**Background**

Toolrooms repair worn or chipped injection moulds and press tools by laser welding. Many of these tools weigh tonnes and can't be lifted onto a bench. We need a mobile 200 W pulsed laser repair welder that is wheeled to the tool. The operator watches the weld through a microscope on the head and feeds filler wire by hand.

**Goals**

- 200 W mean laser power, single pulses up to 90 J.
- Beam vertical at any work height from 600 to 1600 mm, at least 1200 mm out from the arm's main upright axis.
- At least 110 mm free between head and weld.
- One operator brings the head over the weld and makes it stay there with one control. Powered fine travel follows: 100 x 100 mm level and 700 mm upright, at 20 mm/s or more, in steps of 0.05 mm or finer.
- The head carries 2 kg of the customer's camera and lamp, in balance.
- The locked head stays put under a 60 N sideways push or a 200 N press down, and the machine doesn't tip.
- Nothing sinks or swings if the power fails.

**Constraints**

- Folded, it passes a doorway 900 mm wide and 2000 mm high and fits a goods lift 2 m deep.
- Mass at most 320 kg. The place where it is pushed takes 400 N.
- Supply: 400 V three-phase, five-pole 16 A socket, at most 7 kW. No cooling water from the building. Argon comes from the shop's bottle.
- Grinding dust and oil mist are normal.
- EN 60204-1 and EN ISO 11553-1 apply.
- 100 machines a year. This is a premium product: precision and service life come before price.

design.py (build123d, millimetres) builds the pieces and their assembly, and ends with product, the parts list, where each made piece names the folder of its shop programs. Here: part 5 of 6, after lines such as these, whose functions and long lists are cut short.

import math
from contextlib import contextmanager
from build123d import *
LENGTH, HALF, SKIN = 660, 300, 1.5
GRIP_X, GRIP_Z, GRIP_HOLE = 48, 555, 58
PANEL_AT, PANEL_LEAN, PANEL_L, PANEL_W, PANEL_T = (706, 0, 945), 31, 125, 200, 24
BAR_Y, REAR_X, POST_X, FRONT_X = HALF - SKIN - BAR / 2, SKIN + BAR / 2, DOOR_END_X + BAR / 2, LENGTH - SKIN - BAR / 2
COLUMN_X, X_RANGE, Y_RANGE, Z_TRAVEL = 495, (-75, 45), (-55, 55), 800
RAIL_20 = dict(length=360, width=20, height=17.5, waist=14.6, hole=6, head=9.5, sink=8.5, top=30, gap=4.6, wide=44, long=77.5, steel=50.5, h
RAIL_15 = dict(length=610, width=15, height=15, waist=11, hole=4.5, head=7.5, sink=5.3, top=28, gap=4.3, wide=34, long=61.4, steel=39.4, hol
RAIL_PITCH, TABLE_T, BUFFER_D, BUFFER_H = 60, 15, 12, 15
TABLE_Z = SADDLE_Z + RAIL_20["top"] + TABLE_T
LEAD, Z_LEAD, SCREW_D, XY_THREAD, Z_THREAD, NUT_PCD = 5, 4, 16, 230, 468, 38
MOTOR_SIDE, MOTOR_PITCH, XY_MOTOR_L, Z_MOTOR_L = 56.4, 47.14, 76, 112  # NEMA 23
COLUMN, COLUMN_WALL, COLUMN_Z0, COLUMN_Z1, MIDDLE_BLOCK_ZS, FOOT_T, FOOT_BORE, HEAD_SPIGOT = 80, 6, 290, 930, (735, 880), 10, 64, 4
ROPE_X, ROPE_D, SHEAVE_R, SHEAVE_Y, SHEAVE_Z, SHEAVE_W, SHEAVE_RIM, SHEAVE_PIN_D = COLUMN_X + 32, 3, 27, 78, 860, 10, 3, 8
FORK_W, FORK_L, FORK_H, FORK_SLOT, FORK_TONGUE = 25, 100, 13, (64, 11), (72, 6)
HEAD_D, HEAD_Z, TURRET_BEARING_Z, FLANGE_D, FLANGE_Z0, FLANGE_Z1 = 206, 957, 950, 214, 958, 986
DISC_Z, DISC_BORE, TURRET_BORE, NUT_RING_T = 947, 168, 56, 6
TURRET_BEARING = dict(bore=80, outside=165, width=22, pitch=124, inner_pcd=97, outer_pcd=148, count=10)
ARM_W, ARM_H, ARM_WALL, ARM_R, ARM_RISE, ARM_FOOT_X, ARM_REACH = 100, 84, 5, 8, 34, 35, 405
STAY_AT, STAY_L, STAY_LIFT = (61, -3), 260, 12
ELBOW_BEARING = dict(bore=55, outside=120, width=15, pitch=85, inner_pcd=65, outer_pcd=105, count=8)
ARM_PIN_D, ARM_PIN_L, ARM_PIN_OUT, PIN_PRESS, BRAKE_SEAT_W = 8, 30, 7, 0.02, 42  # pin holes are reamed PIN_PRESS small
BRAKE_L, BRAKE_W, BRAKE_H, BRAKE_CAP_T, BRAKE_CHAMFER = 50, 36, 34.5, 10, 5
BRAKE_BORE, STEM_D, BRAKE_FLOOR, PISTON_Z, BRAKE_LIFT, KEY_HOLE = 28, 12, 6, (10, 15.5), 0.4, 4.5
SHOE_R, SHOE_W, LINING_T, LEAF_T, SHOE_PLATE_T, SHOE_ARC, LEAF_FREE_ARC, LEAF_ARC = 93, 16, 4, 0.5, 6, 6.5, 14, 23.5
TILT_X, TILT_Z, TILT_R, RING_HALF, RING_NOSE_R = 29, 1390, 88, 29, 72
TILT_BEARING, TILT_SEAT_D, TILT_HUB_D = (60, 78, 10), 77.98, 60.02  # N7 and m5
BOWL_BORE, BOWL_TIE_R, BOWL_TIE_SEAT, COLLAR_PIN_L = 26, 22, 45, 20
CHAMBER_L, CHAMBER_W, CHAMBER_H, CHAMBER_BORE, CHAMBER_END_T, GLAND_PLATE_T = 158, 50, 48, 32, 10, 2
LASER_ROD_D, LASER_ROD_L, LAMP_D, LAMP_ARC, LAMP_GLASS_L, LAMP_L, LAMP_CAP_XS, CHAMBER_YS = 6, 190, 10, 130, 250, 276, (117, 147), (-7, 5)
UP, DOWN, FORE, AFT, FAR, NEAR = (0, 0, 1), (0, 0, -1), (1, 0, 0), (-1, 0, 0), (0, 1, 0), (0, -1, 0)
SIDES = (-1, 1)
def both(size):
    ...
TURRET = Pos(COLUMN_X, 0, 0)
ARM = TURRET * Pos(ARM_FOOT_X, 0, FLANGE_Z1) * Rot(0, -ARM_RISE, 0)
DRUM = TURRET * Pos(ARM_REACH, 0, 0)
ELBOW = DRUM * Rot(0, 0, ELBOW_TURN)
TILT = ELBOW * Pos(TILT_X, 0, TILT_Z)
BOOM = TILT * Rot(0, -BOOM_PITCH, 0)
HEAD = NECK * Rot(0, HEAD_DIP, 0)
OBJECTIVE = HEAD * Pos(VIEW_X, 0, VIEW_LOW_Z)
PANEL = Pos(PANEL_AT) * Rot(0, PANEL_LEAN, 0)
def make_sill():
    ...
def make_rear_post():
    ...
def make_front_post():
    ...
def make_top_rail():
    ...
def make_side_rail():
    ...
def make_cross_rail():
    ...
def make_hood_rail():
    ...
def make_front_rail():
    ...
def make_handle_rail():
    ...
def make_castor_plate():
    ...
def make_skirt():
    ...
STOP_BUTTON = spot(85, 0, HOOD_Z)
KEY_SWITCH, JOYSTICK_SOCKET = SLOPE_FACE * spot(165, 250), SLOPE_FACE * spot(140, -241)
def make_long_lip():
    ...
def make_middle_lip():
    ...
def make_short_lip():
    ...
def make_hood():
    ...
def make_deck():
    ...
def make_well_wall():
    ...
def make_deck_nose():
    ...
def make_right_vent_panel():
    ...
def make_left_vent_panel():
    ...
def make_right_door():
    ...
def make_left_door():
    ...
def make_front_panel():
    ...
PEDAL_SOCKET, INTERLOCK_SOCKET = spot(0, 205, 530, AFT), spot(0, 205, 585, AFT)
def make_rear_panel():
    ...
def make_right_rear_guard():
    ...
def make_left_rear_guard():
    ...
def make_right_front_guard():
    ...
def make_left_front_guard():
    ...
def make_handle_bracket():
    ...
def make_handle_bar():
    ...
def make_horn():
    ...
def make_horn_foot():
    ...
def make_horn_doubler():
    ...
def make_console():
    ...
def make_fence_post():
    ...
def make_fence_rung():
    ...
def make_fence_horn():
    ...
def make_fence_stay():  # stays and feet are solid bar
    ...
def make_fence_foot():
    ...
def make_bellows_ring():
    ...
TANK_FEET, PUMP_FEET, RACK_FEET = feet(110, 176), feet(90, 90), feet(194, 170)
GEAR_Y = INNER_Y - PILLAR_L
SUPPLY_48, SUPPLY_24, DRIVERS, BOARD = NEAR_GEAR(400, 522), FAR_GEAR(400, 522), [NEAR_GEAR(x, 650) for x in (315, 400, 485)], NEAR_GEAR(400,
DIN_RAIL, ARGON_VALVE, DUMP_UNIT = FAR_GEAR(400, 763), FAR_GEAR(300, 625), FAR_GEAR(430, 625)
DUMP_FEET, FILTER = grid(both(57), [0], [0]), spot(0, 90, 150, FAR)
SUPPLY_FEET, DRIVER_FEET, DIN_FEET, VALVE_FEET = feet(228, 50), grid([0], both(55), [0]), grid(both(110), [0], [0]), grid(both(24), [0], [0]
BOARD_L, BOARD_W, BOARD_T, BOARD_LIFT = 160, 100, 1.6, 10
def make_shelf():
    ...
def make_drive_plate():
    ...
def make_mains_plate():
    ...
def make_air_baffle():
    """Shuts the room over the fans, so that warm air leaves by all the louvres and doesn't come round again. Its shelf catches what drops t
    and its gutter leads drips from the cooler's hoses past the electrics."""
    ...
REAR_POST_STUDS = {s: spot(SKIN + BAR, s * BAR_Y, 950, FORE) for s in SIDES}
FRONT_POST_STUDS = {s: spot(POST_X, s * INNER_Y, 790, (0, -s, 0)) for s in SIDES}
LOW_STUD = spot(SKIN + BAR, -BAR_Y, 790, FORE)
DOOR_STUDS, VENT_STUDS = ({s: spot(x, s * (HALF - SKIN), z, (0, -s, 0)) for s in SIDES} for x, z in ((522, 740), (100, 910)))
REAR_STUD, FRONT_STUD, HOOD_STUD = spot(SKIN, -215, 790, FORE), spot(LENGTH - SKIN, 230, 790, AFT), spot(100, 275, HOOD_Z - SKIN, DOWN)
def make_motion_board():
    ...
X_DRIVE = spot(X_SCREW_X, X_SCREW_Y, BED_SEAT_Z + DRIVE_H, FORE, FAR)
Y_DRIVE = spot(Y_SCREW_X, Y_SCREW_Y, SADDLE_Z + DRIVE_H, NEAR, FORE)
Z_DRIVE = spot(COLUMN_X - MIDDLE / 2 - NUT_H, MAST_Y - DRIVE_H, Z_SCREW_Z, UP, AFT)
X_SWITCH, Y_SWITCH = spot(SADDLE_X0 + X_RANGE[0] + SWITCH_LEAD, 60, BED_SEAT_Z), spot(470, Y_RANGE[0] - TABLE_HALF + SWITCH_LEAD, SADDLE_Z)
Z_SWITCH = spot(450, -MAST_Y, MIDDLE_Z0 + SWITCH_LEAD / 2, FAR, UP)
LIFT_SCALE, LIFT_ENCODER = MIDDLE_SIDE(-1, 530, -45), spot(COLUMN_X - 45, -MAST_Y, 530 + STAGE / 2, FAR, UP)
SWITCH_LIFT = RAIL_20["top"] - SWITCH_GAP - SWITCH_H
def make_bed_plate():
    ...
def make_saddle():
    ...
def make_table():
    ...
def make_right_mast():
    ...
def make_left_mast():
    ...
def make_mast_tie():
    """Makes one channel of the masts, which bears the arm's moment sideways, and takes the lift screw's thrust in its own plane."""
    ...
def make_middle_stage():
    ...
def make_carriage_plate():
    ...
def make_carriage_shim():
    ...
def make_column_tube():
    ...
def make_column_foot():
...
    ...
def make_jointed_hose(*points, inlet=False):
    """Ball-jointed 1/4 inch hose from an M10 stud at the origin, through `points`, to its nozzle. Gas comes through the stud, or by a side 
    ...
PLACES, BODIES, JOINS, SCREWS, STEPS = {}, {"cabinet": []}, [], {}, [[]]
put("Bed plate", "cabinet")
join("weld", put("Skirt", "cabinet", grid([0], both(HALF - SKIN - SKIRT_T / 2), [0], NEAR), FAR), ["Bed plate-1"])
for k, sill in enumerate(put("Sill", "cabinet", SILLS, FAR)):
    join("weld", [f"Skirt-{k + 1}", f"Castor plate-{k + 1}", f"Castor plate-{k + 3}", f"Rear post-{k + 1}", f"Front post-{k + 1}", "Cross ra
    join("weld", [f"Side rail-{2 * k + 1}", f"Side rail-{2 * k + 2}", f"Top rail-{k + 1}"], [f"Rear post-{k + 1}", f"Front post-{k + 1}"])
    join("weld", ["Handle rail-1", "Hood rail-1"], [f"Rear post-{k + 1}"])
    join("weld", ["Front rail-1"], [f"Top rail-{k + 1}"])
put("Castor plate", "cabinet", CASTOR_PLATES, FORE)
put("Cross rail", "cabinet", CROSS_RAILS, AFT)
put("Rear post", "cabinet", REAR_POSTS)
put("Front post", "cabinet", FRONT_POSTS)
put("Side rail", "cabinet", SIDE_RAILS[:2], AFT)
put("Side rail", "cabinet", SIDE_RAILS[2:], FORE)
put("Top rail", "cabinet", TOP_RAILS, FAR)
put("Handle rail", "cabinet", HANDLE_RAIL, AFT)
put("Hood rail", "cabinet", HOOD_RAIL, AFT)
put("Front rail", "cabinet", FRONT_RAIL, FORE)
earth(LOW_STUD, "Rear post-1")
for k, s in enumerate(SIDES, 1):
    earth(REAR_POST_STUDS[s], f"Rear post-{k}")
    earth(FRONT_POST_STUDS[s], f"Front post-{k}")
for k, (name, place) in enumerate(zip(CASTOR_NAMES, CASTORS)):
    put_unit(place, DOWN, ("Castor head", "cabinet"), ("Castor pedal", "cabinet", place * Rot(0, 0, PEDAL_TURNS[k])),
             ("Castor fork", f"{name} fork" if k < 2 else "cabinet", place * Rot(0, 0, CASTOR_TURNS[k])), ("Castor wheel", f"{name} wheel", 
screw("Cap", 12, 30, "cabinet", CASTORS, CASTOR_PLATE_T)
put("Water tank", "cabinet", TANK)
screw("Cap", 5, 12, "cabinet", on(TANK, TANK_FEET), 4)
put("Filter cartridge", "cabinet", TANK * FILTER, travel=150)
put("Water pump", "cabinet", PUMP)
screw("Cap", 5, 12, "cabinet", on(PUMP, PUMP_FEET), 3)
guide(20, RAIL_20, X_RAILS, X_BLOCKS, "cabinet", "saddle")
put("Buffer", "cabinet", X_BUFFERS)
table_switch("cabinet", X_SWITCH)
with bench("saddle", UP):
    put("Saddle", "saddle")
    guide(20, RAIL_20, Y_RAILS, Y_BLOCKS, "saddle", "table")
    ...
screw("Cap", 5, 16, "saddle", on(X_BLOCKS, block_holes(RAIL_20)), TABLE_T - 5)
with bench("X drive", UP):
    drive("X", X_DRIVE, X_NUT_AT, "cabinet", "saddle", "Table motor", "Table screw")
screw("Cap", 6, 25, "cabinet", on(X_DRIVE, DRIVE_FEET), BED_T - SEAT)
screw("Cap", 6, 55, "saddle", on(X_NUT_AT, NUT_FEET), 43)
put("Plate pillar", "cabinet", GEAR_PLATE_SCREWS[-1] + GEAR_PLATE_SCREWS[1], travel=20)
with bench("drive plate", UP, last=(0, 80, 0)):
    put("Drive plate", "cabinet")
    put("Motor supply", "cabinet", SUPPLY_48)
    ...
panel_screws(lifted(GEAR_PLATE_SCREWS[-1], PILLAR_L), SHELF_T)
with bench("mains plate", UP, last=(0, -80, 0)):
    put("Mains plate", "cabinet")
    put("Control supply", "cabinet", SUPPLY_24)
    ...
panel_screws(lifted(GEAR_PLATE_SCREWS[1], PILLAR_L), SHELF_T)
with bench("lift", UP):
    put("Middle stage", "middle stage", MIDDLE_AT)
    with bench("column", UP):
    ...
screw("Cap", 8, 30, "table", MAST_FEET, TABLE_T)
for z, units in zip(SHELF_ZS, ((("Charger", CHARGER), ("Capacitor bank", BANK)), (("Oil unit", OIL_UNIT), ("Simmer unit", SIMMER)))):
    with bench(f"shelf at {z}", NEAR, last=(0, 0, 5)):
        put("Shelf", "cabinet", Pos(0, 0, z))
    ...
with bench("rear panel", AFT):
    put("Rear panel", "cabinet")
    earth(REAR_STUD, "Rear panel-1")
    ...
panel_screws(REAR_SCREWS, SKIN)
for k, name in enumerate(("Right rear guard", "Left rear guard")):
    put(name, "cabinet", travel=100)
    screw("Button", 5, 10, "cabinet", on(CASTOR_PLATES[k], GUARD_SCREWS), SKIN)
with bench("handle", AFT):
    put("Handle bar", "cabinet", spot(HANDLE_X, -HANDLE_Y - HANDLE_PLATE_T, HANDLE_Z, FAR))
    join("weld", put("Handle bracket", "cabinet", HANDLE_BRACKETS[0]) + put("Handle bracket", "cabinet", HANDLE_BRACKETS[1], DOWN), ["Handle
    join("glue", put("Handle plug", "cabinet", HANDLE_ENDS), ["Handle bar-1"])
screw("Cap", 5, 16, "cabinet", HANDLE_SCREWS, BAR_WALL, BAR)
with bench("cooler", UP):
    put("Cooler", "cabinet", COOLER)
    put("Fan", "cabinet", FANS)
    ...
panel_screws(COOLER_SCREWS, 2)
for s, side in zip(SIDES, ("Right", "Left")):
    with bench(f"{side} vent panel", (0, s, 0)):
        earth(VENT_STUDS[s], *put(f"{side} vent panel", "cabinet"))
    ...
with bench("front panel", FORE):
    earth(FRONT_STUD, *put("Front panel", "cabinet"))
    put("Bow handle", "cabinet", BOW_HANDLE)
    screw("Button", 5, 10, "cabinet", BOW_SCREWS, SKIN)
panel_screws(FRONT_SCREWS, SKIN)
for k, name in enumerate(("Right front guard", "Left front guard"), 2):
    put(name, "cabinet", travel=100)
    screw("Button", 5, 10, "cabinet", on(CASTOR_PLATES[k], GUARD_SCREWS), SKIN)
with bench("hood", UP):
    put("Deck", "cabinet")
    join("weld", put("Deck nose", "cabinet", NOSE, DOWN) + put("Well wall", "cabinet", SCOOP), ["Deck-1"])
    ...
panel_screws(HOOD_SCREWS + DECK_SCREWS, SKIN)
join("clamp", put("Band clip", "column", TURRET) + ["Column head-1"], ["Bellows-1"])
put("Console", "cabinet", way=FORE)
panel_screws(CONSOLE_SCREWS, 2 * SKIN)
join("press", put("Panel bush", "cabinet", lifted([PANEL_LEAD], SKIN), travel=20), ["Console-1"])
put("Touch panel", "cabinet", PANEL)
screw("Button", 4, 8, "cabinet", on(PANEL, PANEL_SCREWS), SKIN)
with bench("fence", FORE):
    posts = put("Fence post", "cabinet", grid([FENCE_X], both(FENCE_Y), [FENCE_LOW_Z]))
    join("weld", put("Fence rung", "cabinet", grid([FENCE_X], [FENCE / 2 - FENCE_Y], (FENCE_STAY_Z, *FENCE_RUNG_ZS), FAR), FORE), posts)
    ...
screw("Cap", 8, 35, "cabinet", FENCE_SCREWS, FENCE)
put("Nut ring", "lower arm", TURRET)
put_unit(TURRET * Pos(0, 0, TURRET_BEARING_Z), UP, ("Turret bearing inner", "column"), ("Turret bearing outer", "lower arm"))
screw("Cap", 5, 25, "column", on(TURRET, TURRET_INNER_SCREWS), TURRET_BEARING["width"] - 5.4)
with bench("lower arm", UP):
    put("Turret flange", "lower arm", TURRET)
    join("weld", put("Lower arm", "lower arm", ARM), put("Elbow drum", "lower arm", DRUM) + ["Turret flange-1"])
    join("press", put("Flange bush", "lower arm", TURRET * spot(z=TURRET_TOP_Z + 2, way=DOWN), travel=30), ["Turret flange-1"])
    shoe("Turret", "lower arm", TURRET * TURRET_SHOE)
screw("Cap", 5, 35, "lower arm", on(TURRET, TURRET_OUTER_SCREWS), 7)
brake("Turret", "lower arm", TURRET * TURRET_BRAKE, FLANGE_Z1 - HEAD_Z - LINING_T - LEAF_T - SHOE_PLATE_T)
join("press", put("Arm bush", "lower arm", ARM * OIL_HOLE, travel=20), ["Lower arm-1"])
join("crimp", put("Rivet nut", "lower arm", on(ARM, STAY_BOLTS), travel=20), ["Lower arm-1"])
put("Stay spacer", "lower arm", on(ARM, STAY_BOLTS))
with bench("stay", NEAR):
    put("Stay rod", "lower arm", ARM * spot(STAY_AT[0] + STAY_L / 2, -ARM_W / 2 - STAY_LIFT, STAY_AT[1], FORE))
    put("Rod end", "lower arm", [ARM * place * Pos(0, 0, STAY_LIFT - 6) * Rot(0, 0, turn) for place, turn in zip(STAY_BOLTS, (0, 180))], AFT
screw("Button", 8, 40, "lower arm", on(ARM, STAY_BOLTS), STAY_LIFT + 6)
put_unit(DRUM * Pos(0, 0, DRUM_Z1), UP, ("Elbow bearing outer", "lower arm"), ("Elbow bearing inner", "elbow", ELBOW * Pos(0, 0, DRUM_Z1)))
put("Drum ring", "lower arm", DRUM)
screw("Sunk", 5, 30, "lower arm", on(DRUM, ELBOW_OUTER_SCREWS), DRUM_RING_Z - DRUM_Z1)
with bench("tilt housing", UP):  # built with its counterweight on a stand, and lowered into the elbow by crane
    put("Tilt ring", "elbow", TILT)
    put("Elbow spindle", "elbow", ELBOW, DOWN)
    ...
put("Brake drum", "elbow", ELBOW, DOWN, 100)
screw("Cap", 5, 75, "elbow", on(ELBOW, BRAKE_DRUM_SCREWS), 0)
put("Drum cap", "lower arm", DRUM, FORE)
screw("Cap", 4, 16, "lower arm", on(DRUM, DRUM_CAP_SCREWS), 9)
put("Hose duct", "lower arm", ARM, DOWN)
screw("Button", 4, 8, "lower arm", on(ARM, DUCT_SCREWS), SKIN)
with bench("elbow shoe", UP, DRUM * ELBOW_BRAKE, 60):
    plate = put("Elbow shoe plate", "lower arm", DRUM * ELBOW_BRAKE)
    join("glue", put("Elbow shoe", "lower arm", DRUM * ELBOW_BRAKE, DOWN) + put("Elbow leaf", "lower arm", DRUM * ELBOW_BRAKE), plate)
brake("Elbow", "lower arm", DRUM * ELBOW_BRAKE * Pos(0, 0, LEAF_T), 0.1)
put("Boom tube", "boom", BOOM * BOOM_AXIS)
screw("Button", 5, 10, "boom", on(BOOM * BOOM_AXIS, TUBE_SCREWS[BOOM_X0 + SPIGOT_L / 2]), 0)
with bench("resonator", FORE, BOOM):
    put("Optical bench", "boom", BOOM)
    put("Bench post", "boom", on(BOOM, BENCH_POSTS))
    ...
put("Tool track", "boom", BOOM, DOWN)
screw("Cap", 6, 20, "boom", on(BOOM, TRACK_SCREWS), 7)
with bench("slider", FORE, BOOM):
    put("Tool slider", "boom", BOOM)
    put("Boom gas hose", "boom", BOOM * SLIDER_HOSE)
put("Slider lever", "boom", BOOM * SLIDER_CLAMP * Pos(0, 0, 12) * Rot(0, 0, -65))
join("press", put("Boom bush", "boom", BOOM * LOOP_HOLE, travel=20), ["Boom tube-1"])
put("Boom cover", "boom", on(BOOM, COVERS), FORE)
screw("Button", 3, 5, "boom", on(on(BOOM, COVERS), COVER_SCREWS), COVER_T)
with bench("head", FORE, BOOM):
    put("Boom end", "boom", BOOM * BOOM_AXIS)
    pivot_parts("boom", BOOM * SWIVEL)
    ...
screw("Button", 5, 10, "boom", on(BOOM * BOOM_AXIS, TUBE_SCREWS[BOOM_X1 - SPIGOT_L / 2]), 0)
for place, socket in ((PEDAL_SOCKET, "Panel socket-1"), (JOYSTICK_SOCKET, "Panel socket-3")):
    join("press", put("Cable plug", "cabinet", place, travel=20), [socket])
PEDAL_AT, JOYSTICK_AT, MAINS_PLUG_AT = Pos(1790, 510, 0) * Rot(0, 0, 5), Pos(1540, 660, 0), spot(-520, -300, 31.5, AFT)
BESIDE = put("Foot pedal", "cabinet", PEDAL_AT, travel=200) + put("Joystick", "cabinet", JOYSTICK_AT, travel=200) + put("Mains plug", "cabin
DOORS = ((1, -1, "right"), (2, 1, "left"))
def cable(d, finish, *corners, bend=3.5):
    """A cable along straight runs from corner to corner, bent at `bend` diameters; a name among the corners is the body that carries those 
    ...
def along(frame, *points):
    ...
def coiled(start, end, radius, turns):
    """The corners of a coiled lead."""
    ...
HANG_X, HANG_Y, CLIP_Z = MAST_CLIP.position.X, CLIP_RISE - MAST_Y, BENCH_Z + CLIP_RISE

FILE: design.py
UMBILICAL = [("table", Pos(HANG_X, HANG_Y, 730)), ("middle stage", Pos(HANG_X, HANG_Y, 243)), ("middle stage", Pos(COLUMN_X, 0, 243)), ("column", Pos(COLUMN_X, 0, 600)),
             ("column", Pos(COLUMN_X, 0, 985)), ("lower arm", ARM * Pos(245, 0, 17)), ("lower arm", ARM * Pos(350, 0, -53)), ("lower arm", DRUM * Pos(0, 0, 1173)),
             ("elbow", ELBOW * Pos(3, 0, 1265)), ("elbow", BOOM * Pos(-29, 0, CLIP_Z)), ("boom", BOOM * Pos(158, 0, CLIP_Z))]


def strand(side, layer):
    """The corners of one line of the umbilical: `side` across the bundle, `layer` toward the inside or outside of its bends."""
    middles = [place.position for _, place in UMBILICAL]
    normals = [Vector(FAR).cross(b - a).normalized() for a, b in zip(middles, middles[1:])]
    mitres = [(a + b) / (1 + a.dot(b)) for a, b in zip(normals[:1] + normals, normals + normals[-1:])]
    return [item for (body, _), middle, mitre in zip(UMBILICAL, middles, mitres) for item in (body, middle + Vector(0, side, 0) + mitre * layer)]


def strap(one, other, *between, body="cabinet"):
    """An earth wire from stud to stud, with slack to open its door or lift its panel off."""
    return cable(3, EARTH, *along(one, (0, 0, 12), (0, 0, 30)), *between, body, *along(other, (0, 0, 30), (0, 0, 12)))


GREY, DARK, CLEAR_HOSE, ORANGE, EARTH = "#a9a9a4 plastic", "black rubber", "#bcd3e0 plastic", "#c85a1e plastic", "#8fb02a plastic"
LOOP_X, ELBOW_PORT = LOOP_HOLE.position.X, DRUM * ELBOW_BRAKE * Pos(0, 0, LEAF_T) * BRAKE_PORT


def terminal(x, end, row=0):
    """The way out of a terminal on the top-hat rail: `end` is 1 at the top and -1 below."""
    return [(x, GEAR_Y + 24 + 12 * row, DIN_RAIL.position.Z + end * z) for z in (42, 58 + 4 * row)]


def jumper(a, b, end, row=0, d=5, finish=GREY):
    return cable(d, finish, *terminal(a, end, row), *terminal(b, end, row)[::-1])


def plug(x, y, out=24):
    """The way out of a socket on the motion board."""
    return along(BOARD, (x, -y, 21.5), (x, -y, 21.5 + out))


def case(s, x, z, height, out):
    """The way out of a terminal on a supply or driver, `height` over its gear plate."""
    return [(x, s * (GEAR_Y + height), z), (x, s * (GEAR_Y + out), z)]


# Supply rails and what they feed. A sheathed cable is drawn as one line, with its return and earth cores inside
#   3 x 400 V 16 A: mains plug > main switch > circuit breaker > contactor > charger (10 A); earth goes to the terminal row, the frame, each panel and the boom
#   0 to 500 V DC, 5.3 kW: charger > capacitor bank and pulse switch > two 16 mm2 leads in the umbilical > igniter > flashlamp; the simmer unit holds the arc at 0.5 A
#       40 mF fall from 500 to 335 V for a pulse of 90 J; the dump unit empties them to 50 V in 2 s
#   230 V: circuit breaker > control breaker (6 A) > terminal row > water pump, control supply and, through the contactor's fourth pole, motor supply and simmer unit
#   48 V 7.3 A: motor supply > three stepper drivers > X motor (2.8 A), Y motor (2.8 A) and Z motor (4.2 A); step and direction come from the motion board
#   24 V 14.6 A: control supply > safety relay, three fans (4.5 A), oil unit (6.3 A) and motion board (3 A, fused 5 A)
#   motion board outputs: Z brake 0.5 A, argon valve 0.2 A, oil unit's valve 0.8 A, the fans' run input; inputs: three reference switches, the lift's encoder and the joystick (5 V)
#   one RS-485 line joins motion board, touch panel and laser controller: it carries the settings, the pedal's call for argon and the keypad's brake release
#   laser controller, in the simmer unit: pedal, water sensors, pulse switch, the charger's set-point and inhibit, and by the signal cable igniter,
#       beam shutter, beam expander, keypad, ring light and viewing shutter
#   stop button, key switch, door interlock and the two switches under the boom's covers > safety relay. Its contacts feed the contactor's coil, the dump unit's relay,
#       the beam shutter's coil and the motion board's 24 V: without them charger, lamp and drives are dead, the bank is emptied, the shutter falls and all four brakes close
CABLES = [
    # mains and lamp voltage
    cable(14, DARK, (12, -225, 590), (-110, -225, 590), (-100, -225, 400), (-60, -190, 260), (-130, -120, 60), (-200, -110, 7), (-260, -260, 7), (-380, -300, 7),
          *along(MAINS_PLUG_AT, (0, 0, -50), (0, 0, 0)), bend=5),
    cable(8, DARK, (12, -225, 590), (46, -225, 590), (46, -160, 650), (24, 120, 660), (24, 204, 660)),
    cable(8, DARK, (36, 215, 660), (330, 217.5, 660), *terminal(330, -1)[:1]),
    cable(6, DARK, *terminal(330, 1)[:1], (330, 217.5, 828), (382, 217.5, 828), *terminal(382, 1)[:1]),
    cable(8, DARK, *terminal(382, -1)[:1], (382, 217.5, 678), (245, 217.5, 678), (224, -60, 675), (224, -60, 631)),
    cable(8, ORANGE, (224, -97, 631), (224, -97, 680), (187, 60, 680), (187, 60, 645)),
    cable(6, ORANGE, (380, 228, 640), (345, 228, 647), (250, 228, 647), (235, 160, 665), (187, 150, 665), (187, 150, 645)),
    # earth
    cable(3, EARTH, (12, -225, 590), (30, -225, 590), (24, -150, 684), (24, 180, 684), (50, 236, 684), (484, 236, 684), *terminal(484, -1, 1)[::-1]),
    cable(3, EARTH, *terminal(494, 1), (POST_X, 220, 820), *along(FRONT_POST_STUDS[1], (0, 0, 30), (0, 0, 12))),
    *[strap(FRONT_POST_STUDS[s], DOOR_STUDS[s], (565, s * 240, 690), (530, s * 255, 690), body=f"{side} door") for _, s, side in DOORS],
    *[strap(REAR_POST_STUDS[s], VENT_STUDS[s], (70, s * 262, 985), (100, s * 262, 975)) for s in SIDES],
    strap(LOW_STUD, REAR_STUD, (55, -245, 750)),
    strap(REAR_POST_STUDS[1], HOOD_STUD, (100, 275, 960)),
    strap(FRONT_POST_STUDS[1], FRONT_STUD, (590, 236, 680), (625, 230, 680)),
    cable(3, EARTH, *terminal(460, 1, 1), (450, 240, 833), (256, 240, 833), (256, -80, 775), *strand(0, 10.5), *along(BOOM, (200, 24, -22), (250, 36, -23.5), (281, 36, -23.5))),
    # 230 V
    jumper(345, 416, 1, 1),
    jumper(416, 462, -1),
    jumper(398, 466, 1),
    cable(5, GREY, *terminal(478, -1), (500, 246, 670), *case(1, 500, 550, 24, 52)[::-1]),
    cable(5, GREY, *terminal(398, -1), (398, 248, 670), (398, 248, 412), (245, 215, 412), (245, -240, 412), (500, -240, 412), *case(-1, 500, 484, 24, 46)[::-1]),
    cable(5, GREY, *terminal(398, -1, 1), (285, 230, 701), (275, 230, 812), (224, 177, 812), (224, 177, 776)),
    cable(6, GREY, *terminal(490, -1), (490, 256, 670), (490, 256, 400), (215, 200, 400), (200, -100, 400), (108, -100, 400), (108, -100, 345)),
    # 48 V, and the motors
    *[cable(5, GREY, *case(-1, 500, 522 + 10 * k, 24, 44 + 6 * k), (x, -238 - 6 * k, 590), *case(-1, x, 620, 28, 48)[::-1]) for k, x in enumerate((345, 430, 515))],
    cable(6, DARK, *case(-1, 515, 638, 28, 66), (520, -260, 395), (118, -235, 340), *along(X_DRIVE, (0, 70, -142), (0, 34.2, -142))),
    cable(6, DARK, *case(-1, 430, 638, 28, 66), (430, -260, 422), (212, -200, 422), (212, 120, 380), "saddle", *along(Y_DRIVE, (0, 100, -142), (0, 34.2, -142))),
    cable(5, DARK, *case(-1, 345, 638, 28, 56), (345, -250, 403), (236, -205, 403), (236, -80, 380), "table", (325, -40, 315), (388, -40, 315), *along(Z_DRIVE, (0, 65, -178), (0, 34.2, -178))),
    # 24 V and signals
    cable(5, GREY, *case(1, 500, 500, 24, 50), (444, 244, 580), (444, 244, 675), *terminal(444, -1)[::-1]),
    cable(3, GREY, *terminal(434, -1)[:1], (434, 217.5, 711), (368, 217.5, 711), *terminal(368, -1)[:1]),
    cable(3, GREY, *terminal(448, -1, 1), (452, 222, 675), (452, 222, 650)),
    cable(5, GREY, *terminal(440, 1), (425, 205, 826), (252, 205, 826), (252, -236, 826), (450, -236, 832), *plug(-70, 33)[::-1]),
    cable(5, GREY, *case(1, 500, 512, 24, 42), (527, 225, 560), (527, 211, 832), (246, 211, 832), (240, -50, 832), (160, -50, 830), (145, -50, 812), (145, -50, 791)),
    cable(5, GREY, *case(1, 500, 488, 24, 42), (533, 225, 540), (533, 200, 818), (254, 202, 818), (256, 90, 870), (250, 79, 955), (194, 79, 955), (192, 76, 1008), (190, 46, 1008), (190, 46, 993)),
    cable(3, GREY, *plug(10, 39, 42), (256, -245, 830), (256, 60, 845), (250, 71.5, 957), (201, 71.5, 957), (201, 72, 1014), (190, -46, 1014), (190, -46, 993)),
    *[cable(5, GREY, (60, s * 46, 993), (60, s * 46, 1010), (60, s * 106, 1010), (60, s * 106, 993)) for s in SIDES],
    *[cable(4, GREY, *case(-1, x, 680, 28, 46), *plug(socket, -39)[::-1]) for x, socket in ((515, -40), (430, 0), (345, 40))],
    cable(3, DARK, *along(X_SWITCH, (0, -8, 7), (0, -30, 7)), (186, -160, 135), (186, -175, 385), (260, -232, 405), (528, -232, 405), (528, -232, 760), *plug(-70, -17)[::-1]),
    cable(3, DARK, "saddle", *along(Y_SWITCH, (0, -8, 7), (0, -24, 7), (0, -24, 130)), "cabinet", (400, -215, 390), (268, -215, 410), (268, -230, 760), *plug(70, -17)[::-1]),
    cable(3, DARK, "table", *along(Z_SWITCH, (5, -8, 5), (5, -26, 5)), (424, -97, 775), (341, -72, 775), (341, -115, 775), "cabinet", (254, -175, 735), (254, -228, 775), *plug(-70, -2)[::-1]),
    # the encoder's lead shares the plug of the lift's reference switch
    cable(3, DARK, "table", *along(LIFT_ENCODER, (0, -8, 5), (0, -20, 5)), (430, -97, 787), (341, -72, 787), (341, -115, 787), "cabinet", (250, -175, 745), (250, -228, 778.5),
          *plug(-70, 1.5)[::-1]),
    cable(3, DARK, "table", (369, 4, 238), (369, -22, 238), (369, -22, 300), (325, -22, 305), "cabinet", (233, -100, 395), (256, -216, 424), (533, -216, 424), (533, -216, 790), *plug(-70, 13)[::-1]),
    cable(4, GREY, *plug(-30, 39, 28), (246, -243, 836), (246, 246, 838), (260, 246, 740), (260, 246, 660), (300, 240, 656), (300, 240, 640)),
    cable(5, GREY, *plug(-10, 39, 35), (240, -240, 820), (205, -125, 822), (205, -125, 787)),
    cable(5, GREY, *plug(30, 39, 16), (258, -228, 805), (224, 75, 805), (224, 75, 776)),
    cable(4, GREY, (224, 90, 776), (224, 90, 798), (260, 50, 798), (260, -150, 670), (224, -153, 670), (224, -153, 631)),
    cable(5, GREY, (224, 162, 776), (224, 162, 802), (130, 246, 802), (130, 246, 672), (130, 217, 668), (130, 217, 641)),
    cable(4, GREY, (80, 70, 367), (80, 70, 412), (150, 246, 420), (150, 246, 812), (224, 190, 812), (224, 190, 776)),
    cable(4, GREY, STOP_BUTTON * Pos(0, 0, -30), (85, 0, 1002), (183, 76, 1002), (186, 76, 962.5), (245, 76, 962.5), (262, 200, 900), (434, 240, 862), *terminal(434, 1, 1)[::-1]),
    cable(4, GREY, *along(KEY_SWITCH, (0, 0, -30), (0, 0, -55)), (446, 245, 868), *terminal(446, 1, 1)[::-1]),
    cable(4, GREY, *along(INTERLOCK_SOCKET, (0, 0, -14), (0, 0, -40)), (52, 238, 652), (262, 254, 652), (420, 254, 690), *terminal(432, -1, 1)[::-1]),
    cable(4, GREY, *along(JOYSTICK_SOCKET, (0, 0, -14), (0, 0, -50)), (350, -245, 865), *plug(50, 39, 30)[::-1]),
    cable(4, GREY, (14, 205, 530), (40, 205, 530), (24, 170, 600), (24, 170, 820), (224, 105, 820), (224, 105, 776)),
    cable(5, DARK, *along(PEDAL_SOCKET, (0, 0, 62), (0, 0, 110)), (-160, 280, 250), (-110, 420, 2.5), (1450, 470, 2.5), *along(PEDAL_AT, (-190, 30, 30), (-132, 30, 30)), bend=12),
    cable(5, GREY, *plug(70, 18, 46), (550, -250, 808), (636, -190, 800), (636, 0, 790), (720, 0, 790), *along(PANEL, (55, 0, -60), (55, 0, -PANEL_T))),
    # the coiled lead lies round the turret and runs out over the work table to the joystick
    cable(3, DARK, *along(JOYSTICK_SOCKET, (0, 0, 62), (0, 0, 85)), (400, -150, 975), (470, -122, 962), *coiled((545, -135, 958), (660, -55, 952), 14, 8), (670, 60, 950), (700, 125, 925), (800, 125, 865),
          *coiled((844, 125, 822), (996, 200, 857), 10, 9), *coiled((1010, 206, 860), (1256, 312, 860), 10, 11), (1300, 330, 862), (1345, 400, 800), (1400, 600, 20), *along(JOYSTICK_AT, (-100, 0, 20), (-72, 0, 20))),
    # lamp, signals and cooling water through the arm; each line ends in the boom on a plug or a self-sealing coupling
    cable(8, ORANGE, (187, 85, 645), (187, 85, 680), (262, 60, 680), (262, -96, 760), *strand(-9, -4.5), *along(BOOM, (196, 0, 34), (500, 8, 34), (545, 30, -14), (575, 30, -14))),
    cable(6, ORANGE, "boom", *along(BOOM, (575, 12, -12), (556, 14, -6), (532, 16, 0), (532, -5, 0))),
    cable(8, ORANGE, (103, 85, 645), (103, 85, 680), (180, 10, 684), (262, -10, 684), (262, -78, 770), *strand(9, -4.5), *along(BOOM, (215, 22, 0), (248, 24, 0), (248, -5, 0))),
    cable(6, GREY, (224, 135, 776), (224, 135, 812), (258, -87, 812), (258, -87, 752), *strand(0, -4.5), *along(BOOM, (196, 4, 44), (610, 2, 45), (664, -22, 44), (664, -22, 18))),
    cable(4, GREY, *terminal(450, 1), (440, 224, 830), (259, 224, 830), (259, -84, 790), (259, -84, 745), *strand(0, 0.5), *along(BOOM, (196, -5, 46), (610, -6, 48), (654, -28, 40), (654, -28, 18))),
    cable(3, GREY, "boom", *along(BOOM, (672, -38, 8), (688, -38, 8), (688, -38, -8))),
    cable(3, GREY, "boom", *along(BOOM, (700, -38, -8), (700, -38, 24), (700, 36, 24), (700, 36, -8))),
    cable(3, GREY, "boom", *along(BOOM, (648, -10, 10), (636, -10, 10), (625, 22, 12), (625, 22, -4))),
    cable(4, GREY, "boom", *along(BOOM, (672, -12, 12), (690, -12, 12), (715, 10, 10), (790, 14, -15), (790, -6, -15))),
    cable(5, GREY, "boom", *along(BOOM, (810, -6, -15), (810, 20, -15), (865, 15, 25), (LOOP_X, 0, 25), (LOOP_X, 0, 90), (1005, 10, 165), (1025, 75, 70)), "head", *along(HEAD, (150, 75, 60)),
          *along(HEAD * DISPLAY * DISPLAY_LEAD, (-2, 0, 32), (-2, 0, -17)), bend=6),
    cable(3, DARK, "objective", *along(OBJECTIVE * BARREL * LIGHT_LEAD, (0, 0, -5), (0, 0, 45)), "head", *along(HEAD, (130, 70, -130), (165, 70, 10)),
          *along(HEAD * DISPLAY * DISPLAY_LEAD, (3, 0, 24), (3, 0, -17)), bend=6),
    cable(3, GREY, "boom", *along(BOOM, (810, -6, -8), (810, 12, -8), (890, -6, 40), (LOOP_X + 4.5, -2, 40), (LOOP_X + 4.5, -2, 82), (985, 60, 70)),
          "head", *along(HEAD, (50, 80, 20)), *along(HEAD * SHUTTER_LEAD, (0, 0, 25), (0, 0, -6))),
    cable(12, CLEAR_HOSE, (108, -18, 168), (108, -46, 168)),
    cable(8, CLEAR_HOSE, (162, -100, 168), (192, -100, 168), (192, -100, 385), (262, -96, 440), (262, -96, 745), *strand(-9, 4.5), *along(BOOM, (200, 30, -10), (240, 45, -6), (320, 48, 0), (320, 12, 0))),
    cable(8, CLEAR_HOSE, (229, -215, 883), (258, -215, 883), (258, -78, 860), (258, -78, 745), *strand(9, 4.5), *along(BOOM, (200, 36, 14), (400, 44, 16), (460, 48, 0), (460, 12, 0))),

    cable(8, CLEAR_HOSE, (229, 215, 883), (259, 215, 883), (259, 256, 830), (205, 248, 770), (205, 248, 436), (108, 60, 436), (108, 70, 383)),
    # argon, to the nozzle on the head and on to the one under the boom
    cable(6, GREY, (-22, 205, 380), (-90, 205, 380), (-130, 160, 200), (-140, 100, 3), (-330, 60, 3), bend=12),
    cable(4, CLEAR_HOSE, (20, 205, 380), (60, 235, 405), (260, 235, 420), (260, 225, 625), (284, 225, 625)),
    cable(4, CLEAR_HOSE, *case(1, 300, 625, 55, 70), (262, 262, 640), (259, 258, 745), (257, -60, 770), (257, -87, 760), *strand(0, -10.5), *along(BOOM, (186, 12, 48), (880, 12, 47), (LOOP_X - 3, 4.5, 46), (LOOP_X - 3, 4.5, 85), (990, 50, 75)),
          "head", *along(HEAD, (40, 95, 30)), *along(HEAD * GAS_INLET, (-4.5, 0, 40), (-4.5, 0, 17))),
    cable(4, CLEAR_HOSE, "head", *along(HEAD * GAS_INLET, (4.5, 0, 17), (4.5, 0, 50)), *along(HEAD, (30, 105, 0)), "boom", *along(BOOM, (900, 75, -50)), *along(BOOM * SLIDER_HOSE, (0, -48, 5), (0, -20, 5)), bend=6),
    # oil, from brake to brake
    cable(4, DARK, (125, -125, 794), (125, -125, 815), (252, -87, 822), (252, -87, 765), *strand(0, 4.5)[:10], "lower arm", *along(ARM, (30, 0, 14), (30, 72, 14), (-30, 72, 50)),
          *along(TURRET * TURRET_BRAKE * BRAKE_PORT, (-28, 0, 7), (-12, 0, 7))),
    cable(4, DARK, "lower arm", *along(TURRET * TURRET_BRAKE * BRAKE_PORT, (12, 0, 7), (30, 0, 7)), *along(ARM, (-30, 15, 100), (10, 58, 60), (340, 55, -10)), *along(DRUM, (-20, 82, 1174), (68, 60, 1174)),
          *along(ELBOW_PORT, (-26, 0, 7), (-12, 0, 7))),
    cable(4, DARK, "lower arm", *along(ELBOW_PORT, (12, 0, 7), (40, 0, 7)), (1085, -70, 1040), (1160, -70, 1170), (1030, -70, 1258),
          "elbow", *along(TILT, (-20, -58, -93), (-55, -46, -80), (-80, -32, -62), (-100, -20, 0), (-86, -8, 50)), *along(TILT * TILT_BRAKE * BRAKE_PORT, (-22, 0, 14), (-12, 0, 14)), bend=20),
    # the lift's two wire ropes, from the table over the sheaves to the column's foot
    *[cable(ROPE_D, "stainless steel", "table", (ROPE_X, s * (SHEAVE_Y + SHEAVE_R), TABLE_Z + 130), "middle stage", (ROPE_X, s * (SHEAVE_Y + SHEAVE_R), SHEAVE_Z + SHEAVE_R),
            (ROPE_X, s * (SHEAVE_Y - SHEAVE_R), SHEAVE_Z + SHEAVE_R), "column", (ROPE_X, s * (SHEAVE_Y - SHEAVE_R), COLUMN_Z0 + 40), bend=SHEAVE_R / ROPE_D) for s in SIDES],
]


def fitted(name, piece):
    return [place * piece for place in PLACES[name]]


if __name__ == "__main__":
    assembly = Compound(children=[
        *fitted("Bed plate", make_bed_plate()),  # Bed plate
        *fitted("Skirt", make_skirt()),  # Skirt
        *fitted("Sill", make_sill()),  # Sill
        *fitted("Castor plate", make_castor_plate()),  # Castor plate
        *fitted("Cross rail", make_cross_rail()),  # Cross rail
        *fitted("Rear post", make_rear_post()),  # Rear post
        *fitted("Front post", make_front_post()),  # Front post
        *fitted("Side rail", make_side_rail()),  # Side rail
        *fitted("Top rail", make_top_rail()),  # Top rail
        *fitted("Handle rail", make_handle_rail()),  # Handle rail
        *fitted("Hood rail", make_hood_rail()),  # Hood rail
        *fitted("Front rail", make_front_rail()),  # Front rail
        *fitted("Earth stud", make_earth_stud()),  # Earth stud
        *fitted("Castor head", make_castor_head()),  # Castor head
        *fitted("Castor pedal", make_castor_pedal()),  # Castor pedal
        *fitted("Castor fork", make_castor_fork()),  # Castor fork
        *fitted("Castor wheel", make_castor_wheel()),  # Castor wheel
        *fitted("Cap screw M12x30", make_screw(*SCREWS["Cap screw M12x30"])),  # Cap screw M12x30
        *fitted("Water tank", make_tank()),  # Water tank
        *fitted("Cap screw M5x12", make_screw(*SCREWS["Cap screw M5x12"])),  # Cap screw M5x12
        *fitted("Filter cartridge", make_round((0, -10), (10, -10), (10, 0), (35, 0), (35, 92), (29, 100), (0, 100))),  # Filter cartridge
        *fitted("Water pump", make_pump()),  # Water pump
        *fitted("Rail 20", make_profile_rail(RAIL_20)),  # Rail 20
        *fitted("Carriage 20", make_carriage(RAIL_20)),  # Carriage 20
        *fitted("Cap screw M5x20", make_screw(*SCREWS["Cap screw M5x20"])),  # Cap screw M5x20
        *fitted("Buffer", make_round((0, -7), (2.5, -7), (2.5, 0), (BUFFER_D / 2, 0), (BUFFER_D / 2, BUFFER_H), (0, BUFFER_H))),  # Buffer
        *fitted("Switch spacer", make_ring(4.3, 9, 0, SWITCH_LIFT)),  # Switch spacer
        *fitted("Reference switch", make_switch()),  # Reference switch
        *fitted("Cap screw M4x20", make_screw(*SCREWS["Cap screw M4x20"])),  # Cap screw M4x20
        *fitted("Saddle", make_saddle()),  # Saddle
        *fitted("Table", make_table()),  # Table
        *fitted("Cap screw M5x16", make_screw(*SCREWS["Cap screw M5x16"])),  # Cap screw M5x16
        *fitted("Rope adjuster", make_round((0, -12), (3, -12), (3, 0), (5, 0), (5, 6), (3, 6), (3, 18), (5.5, 18), (5.5, 88), (3, 88), (3, 100), (3.2, 100), (3.2, 130), (0, 130))),  # Rope adjuster
        *fitted("Drive housing", make_drive_housing()),  # Drive housing
        *fitted("Screw bearing outer", make_ball_ring(12, 28, 16, True)),  # Screw bearing outer
        *fitted("Screw bearing inner", make_ball_ring(12, 28, 16, False)),  # Screw bearing inner
        *fitted("Bearing cap", make_bearing_cap()),  # Bearing cap
        *fitted("Cap screw M4x12", make_screw(*SCREWS["Cap screw M4x12"])),  # Cap screw M4x12
        *fitted("Table screw", make_ball_screw(XY_THREAD)),  # Table screw
        *fitted("Table nut", make_ball_nut(40)),  # Table nut
        *fitted("Nut block", make_nut_block()),  # Nut block
        *fitted("Bearing spacer", make_ring(12.05, 17, -23, -16)),  # Bearing spacer
        *fitted("Lock nut", make_ring(12, 22, -31, -23)),  # Lock nut
        *fitted("Coupling", make_coupling()),  # Coupling
        *fitted("Table motor", make_stepper(XY_MOTOR_L)),  # Table motor
        *fitted("Table motor rotor", make_stepper_rotor(XY_MOTOR_L)),  # Table motor rotor
        *fitted("Set screw M4x8", make_screw(*SCREWS["Set screw M4x8"])),  # Set screw M4x8
        *fitted("Window plug", make_window_plug()),  # Window plug
        *fitted("Cap screw M6x20", make_screw(*SCREWS["Cap screw M6x20"])),  # Cap screw M6x20
        *fitted("Cap screw M6x55", make_screw(*SCREWS["Cap screw M6x55"])),  # Cap screw M6x55
        *fitted("Cap screw M6x25", make_screw(*SCREWS["Cap screw M6x25"])),  # Cap screw M6x25
        *fitted("Plate pillar", make_plate_pillar()),  # Plate pillar
        *fitted("Drive plate", make_drive_plate()),  # Drive plate
        *fitted("Motor supply", make_cased_unit(215, 115, 30, SUPPLY_FEET, 4.5, 10, 9)),  # Motor supply
        *fitted("Stepper driver", make_cased_unit(75, 98, 34, DRIVER_FEET, 4.5, 6, 8)),  # Stepper driver
        *fitted("Button screw M4x8", make_screw(*SCREWS["Button screw M4x8"])),  # Button screw M4x8
        *fitted("Board pillar", make_round((0, -5), (1.5, -5), (1.5, 0), (2.7, 0), (2.7, BOARD_LIFT), (1.5, BOARD_LIFT), (1.5, 3), (0, 3))),  # Board pillar
        *fitted("Motion board", make_motion_board()),  # Motion board
        *fitted("Button screw M3x6", make_screw(*SCREWS["Button screw M3x6"])),  # Button screw M3x6
        *fitted("Mains plate", make_mains_plate()),  # Mains plate
        *fitted("Control supply", make_cased_unit(215, 115, 30, SUPPLY_FEET, 4.5, 10, 9)),  # Control supply
        *fitted("Argon valve", make_cased_unit(32, 30, 55, VALVE_FEET, 4.5)),  # Argon valve
        *fitted("Dump unit", make_cased_unit(100, 50, 45, DUMP_FEET, 4.5, 4)),  # Dump unit
        *fitted("DIN rail", make_din_rail()),  # DIN rail
        *fitted("Circuit breaker", make_din_unit(DIN_UNITS["Circuit breaker"][1])),  # Circuit breaker
        *fitted("Contactor", make_din_unit(DIN_UNITS["Contactor"][1])),  # Contactor
        *fitted("Control breaker", make_din_unit(DIN_UNITS["Control breaker"][1])),  # Control breaker
        *fitted("Safety relay", make_din_unit(DIN_UNITS["Safety relay"][1])),  # Safety relay
        *fitted("Terminal row", make_din_unit(DIN_UNITS["Terminal row"][1])),  # Terminal row
        *fitted("Button screw M4x6", make_screw(*SCREWS["Button screw M4x6"])),  # Button screw M4x6
        *fitted("Middle stage", make_middle_stage()),  # Middle stage
        *fitted("Column tube", make_column_tube()),  # Column tube
        *fitted("Column foot", make_column_foot()),  # Column foot
        *fitted("Column head", make_column_head()),  # Column head
        *fitted("Rail 15", make_profile_rail(RAIL_15)),  # Rail 15
        *fitted("Carriage 15", make_carriage(RAIL_15)),  # Carriage 15
        *fitted("Cap screw M4x16", make_screw(*SCREWS["Cap screw M4x16"])),  # Cap screw M4x16
        *fitted("Rope end", make_round((0, -9), (3, -9), (3, 0), (5, 0), (5, 6), (3.2, 8), (3.2, 40), (0, 40))),  # Rope end
        *fitted("Foot bush", make_cable_bush(FOOT_BORE, FOOT_T)),  # Foot bush
        *fitted("Brake disc", make_brake_disc()),  # Brake disc
        *fitted("Cap screw M5x25", make_screw(*SCREWS["Cap screw M5x25"])),  # Cap screw M5x25
        *fitted("Arm stop pin", make_dowel(ARM_PIN_D, ARM_PIN_L)),  # Arm stop pin
        *fitted("Carriage shim", make_carriage_shim()),  # Carriage shim
        *fitted("Carriage plate", make_carriage_plate()),  # Carriage plate
        *fitted("Lift scale", make_lift_scale()),  # Lift scale
        *fitted("Sheave block", make_sheave_block()),  # Sheave block
        *fitted("Sheave", make_sheave()),  # Sheave
        *fitted("Sheave axle", make_dowel(SHEAVE_PIN_D, FORK_W - 1)),  # Sheave axle
        *fitted("Cap screw M5x14", make_screw(*SCREWS["Cap screw M5x14"])),  # Cap screw M5x14
        *fitted("Lift screw", make_ball_screw(Z_THREAD)),  # Lift screw
        *fitted("Lift nut", make_ball_nut(30)),  # Lift nut
        *fitted("Lift motor", make_stepper(Z_MOTOR_L)),  # Lift motor
        *fitted("Lift motor rotor", make_stepper_rotor(Z_MOTOR_L)),  # Lift motor rotor
        *fitted("Lift brake", make_shaft_brake()),  # Lift brake
        *fitted("Lift brake disc", make_shaft_brake_disc()),  # Lift brake disc
        *fitted("Cap screw M3x30", make_screw(*SCREWS["Cap screw M3x30"])),  # Cap screw M3x30
        *fitted("Cap screw M6x50", make_screw(*SCREWS["Cap screw M6x50"])),  # Cap screw M6x50
        *fitted("Right mast", make_right_mast()),  # Right mast
        *fitted("Lead clip", make_lead_clip()),  # Lead clip
        *fitted("Encoder head", make_encoder_head()),  # Encoder head
        *fitted("Hose clip", make_hose_clip()),  # Hose clip
        *fitted("Button screw M6x12", make_screw(*SCREWS["Button screw M6x12"])),  # Button screw M6x12
        *fitted("Left mast", make_left_mast()),  # Left mast
        *fitted("Cap screw M4x25", make_screw(*SCREWS["Cap screw M4x25"])),  # Cap screw M4x25
        *fitted("Cap screw M6x30", make_screw(*SCREWS["Cap screw M6x30"])),  # Cap screw M6x30
        *fitted("Mast tie", make_mast_tie()),  # Mast tie
        *fitted("Cap screw M8x30", make_screw(*SCREWS["Cap screw M8x30"])),  # Cap screw M8x30
        *fitted("Shelf", make_shelf()),  # Shelf
        *fitted("Charger", make_cased_unit(172, 200, 175, RACK_FEET, fins=12, terminals=8)),  # Charger
        *fitted("Capacitor bank", make_capacitor_bank()),  # Capacitor bank
        *fitted("Oil unit", make_oil_unit()),  # Oil unit
        *fitted("Simmer unit", make_cased_unit(172, 200, 80, RACK_FEET, fins=12, terminals=10)),  # Simmer unit
        *fitted("Rear panel", make_rear_panel()),  # Rear panel
        *fitted("Mains gland", make_round((7, -12), (12.5, -12), (12.5, 0), (16.5, 0), (16.5, 6), (14, 6), (14, 22), (9, 36), (7, 36))),  # Mains gland
        *fitted("Panel nut M25", make_nut(25, 32, 6)),  # Panel nut M25
        *fitted("Main switch", make_main_switch()),  # Main switch
        *fitted("Panel nut M22", make_nut(22, 27, 3)),  # Panel nut M22
        *fitted("Panel socket", make_panel_fitting(19, 24, [(12, 3), (9.5, 3), (9.5, 12), (6, 12), (6, 4), (0, 4)], 14)),  # Panel socket
        *fitted("Panel nut M19", make_nut(19, 24, 3)),  # Panel nut M19
        *fitted("Argon inlet", make_round((2.5, -20), (9.5, -20), (9.5, 0), (12, 0), (12, 6), (8, 6), (8, 22), (2.5, 22))),  # Argon inlet
        *fitted("Right rear guard", make_right_rear_guard()),  # Right rear guard
        *fitted("Button screw M5x10", make_screw(*SCREWS["Button screw M5x10"])),  # Button screw M5x10
        *fitted("Left rear guard", make_left_rear_guard()),  # Left rear guard
        *fitted("Handle bar", make_handle_bar()),  # Handle bar
        *fitted("Handle bracket", make_handle_bracket()),  # Handle bracket
        *fitted("Handle plug", make_round((0, -12), (13, -12), (13.9, -11), (13.9, 0), (15.5, 0), (14.5, 2), (0, 2))),  # Handle plug
        *fitted("Cooler", make_cooler()),  # Cooler
        *fitted("Fan", make_fan()),  # Fan
        *fitted("Fan guard", make_fan_guard()),  # Fan guard
        *fitted("Cap screw M4x60", make_screw(*SCREWS["Cap screw M4x60"])),  # Cap screw M4x60
        *fitted("Air baffle", make_air_baffle()),  # Air baffle
        *fitted("Baffle bush", make_cable_bush(20, SKIN)),  # Baffle bush
        *fitted("Right vent panel", make_right_vent_panel()),  # Right vent panel
        *fitted("Right door", make_right_door()),  # Right door
        *fitted("Hinge leaf", make_hinge_leaf()),  # Hinge leaf
        *fitted("Hinge flap", make_hinge_flap()),  # Hinge flap
        *fitted("Grip nut", make_nut(GRIP_HOLE, 65, 5)),  # Grip nut
        *fitted("Door grip", make_door_grip()),  # Door grip
        *fitted("Latch bar", make_latch_bar()),  # Latch bar
        *fitted("Left vent panel", make_left_vent_panel()),  # Left vent panel
        *fitted("Left door", make_left_door()),  # Left door
        *fitted("Front panel", make_front_panel()),  # Front panel
        *fitted("Bow handle", make_bow_handle()),  # Bow handle
        *fitted("Right front guard", make_right_front_guard()),  # Right front guard
        *fitted("Left front guard", make_left_front_guard()),  # Left front guard
        *fitted("Deck", make_deck()),  # Deck
        *fitted("Deck nose", make_deck_nose()),  # Deck nose
        *fitted("Well wall", make_well_wall()),  # Well wall
        *fitted("Hood", make_hood()),  # Hood
        *fitted("Horn doubler", make_horn_doubler()),  # Horn doubler
        *fitted("Long lip", make_long_lip()),  # Long lip
        *fitted("Middle lip", make_middle_lip()),  # Middle lip
        *fitted("Short lip", make_short_lip()),  # Short lip
        *fitted("Clinch nut", make_round((2, -0.9), (2.7, -0.9), (2.7, 0), (3.95, 0), (3.95, 2), (2, 2))),  # Clinch nut
        *fitted("Horn foot", make_horn_foot()),  # Horn foot
        *fitted("Horn", make_horn()),  # Horn
        *fitted("Button screw M5x16", make_screw(*SCREWS["Button screw M5x16"])),  # Button screw M5x16
        *fitted("Horn knob", make_knob(6, 10, 34, 12)),  # Horn knob
        *fitted("Stop button", make_panel_fitting(16, 20, [(10, 5), (16, 5), (16, 10), (11, 15), (0, 16)], 30)),  # Stop button
        *fitted("Panel nut M16", make_nut(16, 21, 3)),  # Panel nut M16
        *fitted("Key switch", make_key_switch()),  # Key switch
        *fitted("Bellows", make_bellows()),  # Bellows
        *fitted("Bellows ring", make_bellows_ring()),  # Bellows ring
        *fitted("Band clip", make_band_clip()),  # Band clip
        *fitted("Console", make_console()),  # Console
        *fitted("Panel bush", make_cable_bush(24, 2 * SKIN)),  # Panel bush
        *fitted("Touch panel", make_touch_panel()),  # Touch panel
        *fitted("Fence post", make_fence_post()),  # Fence post
        *fitted("Fence rung", make_fence_rung()),  # Fence rung
        *fitted("Fence stay", make_fence_stay()),  # Fence stay
        *fitted("Fence horn", make_fence_horn()),  # Fence horn
        *fitted("Fence foot", make_fence_foot()),  # Fence foot
        *fitted("Fence plug", make_fence_plug()),  # Fence plug
        *fitted("Levelling screw", make_levelling_screw()),  # Levelling screw
        *fitted("Nut M10", make_nut(10, 16, 8.4)),  # Nut M10
        *fitted("Cap screw M8x35", make_screw(*SCREWS["Cap screw M8x35"])),  # Cap screw M8x35
        *fitted("Nut ring", make_nut_ring()),  # Nut ring
        *fitted("Turret bearing inner", make_roller_ring(TURRET_BEARING, False)),  # Turret bearing inner
        *fitted("Turret bearing outer", make_roller_ring(TURRET_BEARING, True)),  # Turret bearing outer
        *fitted("Turret flange", make_turret_flange()),  # Turret flange
        *fitted("Lower arm", make_lower_arm()),  # Lower arm
        *fitted("Elbow drum", make_elbow_drum()),  # Elbow drum
        *fitted("Flange bush", make_cable_bush(TURRET_BORE, FLANGE_Z1 - TURRET_TOP_Z - 2)),  # Flange bush
        *fitted("Shoe leaf", make_shoe_leaf()),  # Shoe leaf
        *fitted("Turret shoe", make_turret_shoe()),  # Turret shoe
        *fitted("Shoe plate", make_shoe_plate()),  # Shoe plate
        *fitted("Button screw M6x10", make_screw(*SCREWS["Button screw M6x10"])),  # Button screw M6x10
        *fitted("Cap screw M5x35", make_screw(*SCREWS["Cap screw M5x35"])),  # Cap screw M5x35
        *fitted("Brake body", make_brake_body()),  # Brake body
        *fitted("Brake piston", make_brake_piston()),  # Brake piston
        *fitted("Piston ring", make_o_ring(25.3, 1.5)),  # Piston ring
        *fitted("Stem ring", make_o_ring(9.3, 1.5)),  # Stem ring
        *fitted("Set screw M6x35", make_screw(*SCREWS["Set screw M6x35"])),  # Set screw M6x35
        *fitted("Brake springs", make_ring(12.2, 25, PISTON_Z[1], BRAKE_H)),  # Brake springs
        *fitted("Brake cap", make_brake_cap()),  # Brake cap
        *fitted("Oil banjo", make_oil_banjo(1, 0)),  # Oil banjo
        *fitted("Cap screw M5x50", make_screw(*SCREWS["Cap screw M5x50"])),  # Cap screw M5x50
        *fitted("Arm bush", make_cable_bush(9, ARM_WALL)),  # Arm bush
        *fitted("Rivet nut", make_rivet_nut_nut()),  # Rivet nut
        *fitted("Stay spacer", make_ring(8.3, 14, 1.5, STAY_LIFT - 6)),  # Stay spacer
        *fitted("Stay rod", make_stay_rod()),  # Stay rod
        *fitted("Rod end", make_rod_end()),  # Rod end
        *fitted("Button screw M8x40", make_screw(*SCREWS["Button screw M8x40"])),  # Button screw M8x40
        *fitted("Elbow bearing outer", make_roller_ring(ELBOW_BEARING, True)),  # Elbow bearing outer
        *fitted("Elbow bearing inner", make_roller_ring(ELBOW_BEARING, False)),  # Elbow bearing inner
        *fitted("Drum ring", make_drum_ring()),  # Drum ring
        *fitted("Sunk screw M5x30", make_screw(*SCREWS["Sunk screw M5x30"])),  # Sunk screw M5x30
        *fitted("Tilt ring", make_tilt_ring()),  # Tilt ring
        *fitted("Elbow spindle", make_elbow_spindle()),  # Elbow spindle
        *fitted("Tilt shoe", make_tilt_shoe()),  # Tilt shoe
        *fitted("Set screw M6x20", make_screw(*SCREWS["Set screw M6x20"])),  # Set screw M6x20
        *fitted("Bleed banjo", make_oil_banjo(8, 26)),  # Bleed banjo
        *fitted("Tilt bearing outer", make_ball_ring(*TILT_BEARING, True)),  # Tilt bearing outer
        *fitted("Tilt bearing inner", make_ball_ring(*TILT_BEARING, False)),  # Tilt bearing inner
        *fitted("Tilt bowl", make_tilt_bowl()),  # Tilt bowl
        *fitted("Tie sleeve", make_ring(8.4, 14, *both(RING_HALF - TILT_BEARING[2]))),  # Tie sleeve
        *fitted("Cap screw M8x80", make_screw(*SCREWS["Cap screw M8x80"])),  # Cap screw M8x80
        *fitted("Weight rod", make_weight_rod()),  # Weight rod
        *fitted("Tilt cap", make_tilt_cap()),  # Tilt cap
        *fitted("Sunk screw M3x8", make_screw(*SCREWS["Sunk screw M3x8"])),  # Sunk screw M3x8
        *fitted("Collar pin", make_dowel(ARM_PIN_D, COLLAR_PIN_L)),  # Collar pin
        *fitted("Boom collar", make_boom_collar()),  # Boom collar
        *fitted("Collar seal", make_collar_seal()),  # Collar seal
        *fitted("Weight drum", make_weight_drum()),  # Weight drum
        *fitted("Weight end", make_weight_end()),  # Weight end
        *fitted("Cap screw M10x120", make_screw(*SCREWS["Cap screw M10x120"])),  # Cap screw M10x120
        *fitted("Weight cap", make_weight_cap()),  # Weight cap
        *fitted("Weight lever", make_flat_lever(8, 55, 63)),  # Weight lever
        *fitted("Brake drum", make_brake_drum()),  # Brake drum
        *fitted("Cap screw M5x75", make_screw(*SCREWS["Cap screw M5x75"])),  # Cap screw M5x75
        *fitted("Drum cap", make_drum_cap()),  # Drum cap
        *fitted("Hose duct", make_hose_duct()),  # Hose duct
        *fitted("Elbow shoe plate", make_elbow_shoe_plate()),  # Elbow shoe plate
        *fitted("Elbow shoe", make_elbow_shoe()),  # Elbow shoe
        *fitted("Elbow leaf", make_elbow_leaf()),  # Elbow leaf
        *fitted("Boom tube", make_boom_tube()),  # Boom tube
        *fitted("Optical bench", make_optical_bench()),  # Optical bench
        *fitted("Bench post", make_bench_post()),  # Bench post
        *fitted("Chamber stop", make_chamber_stop()),  # Chamber stop
        *fitted("Pump chamber", make_pump_chamber()),  # Pump chamber
        *fitted("Reflector", make_reflector()),  # Reflector
        *fitted("Flow tube", make_flow_tube()),  # Flow tube
        *fitted("Hose nipple", make_round((3, -12), (3.9, -12), (3.9, -8.5), (5, -8.5), (5, 0), (7, 0), (7, 12), (4, 12), (4, 3), (3, 3))),  # Hose nipple
        *fitted("Chamber ring", make_o_ring(CHAMBER_BORE + 0.2, 2)),  # Chamber ring
        *fitted("Chamber end", make_chamber_end()),  # Chamber end
        *fitted("Gland ring", make_o_ring(LASER_ROD_D - 0.3, 1.5)),  # Gland ring
        *fitted("Lamp ring", make_o_ring(LAMP_D - 0.3, 1.5)),  # Lamp ring
        *fitted("Gland plate", make_gland_plate()),  # Gland plate
        *fitted("Laser rod", make_round((0, -LASER_ROD_L / 2), (LASER_ROD_D / 2, -LASER_ROD_L / 2), (LASER_ROD_D / 2, LASER_ROD_L / 2), (0, LASER_ROD_L / 2))),  # Laser rod
        *fitted("Flashlamp", make_flashlamp()),  # Flashlamp

        *fitted("Lamp cap", make_lamp_cap()),  # Lamp cap
        *fitted("Mirror mount", make_mirror_mount()),  # Mirror mount
        *fitted("Rear mirror", make_round((0, 0), (10, 0), (10, 5), (0, 5))),  # Rear mirror
        *fitted("Output mirror", make_round((0, 0), (10, 0), (10, 5), (0, 5))),  # Output mirror
        *fitted("Beam shutter", make_bench_unit(24, 36, 44)),  # Beam shutter
        *fitted("Beam expander", make_bench_unit(60, 36, 20, 150)),  # Beam expander
        *fitted("Igniter", make_bench_unit(70, 34, 22)),  # Igniter
        *fitted("Cover switch", make_cover_switch()),  # Cover switch
        *fitted("Earth lug", make_earth_lug()),  # Earth lug
        *fitted("Button screw M5x8", make_screw(*SCREWS["Button screw M5x8"])),  # Button screw M5x8
        *fitted("Tool track", make_tool_track()),  # Tool track
        *fitted("Tool slider", make_tool_slider()),  # Tool slider
        *fitted("Boom gas hose", make_jointed_hose((16, 6, 70), (20, 10, 100), (14, 10, 140), inlet=True)),  # Boom gas hose
        *fitted("Slider lever", make_clamp_lever(6, 12, 63)),  # Slider lever
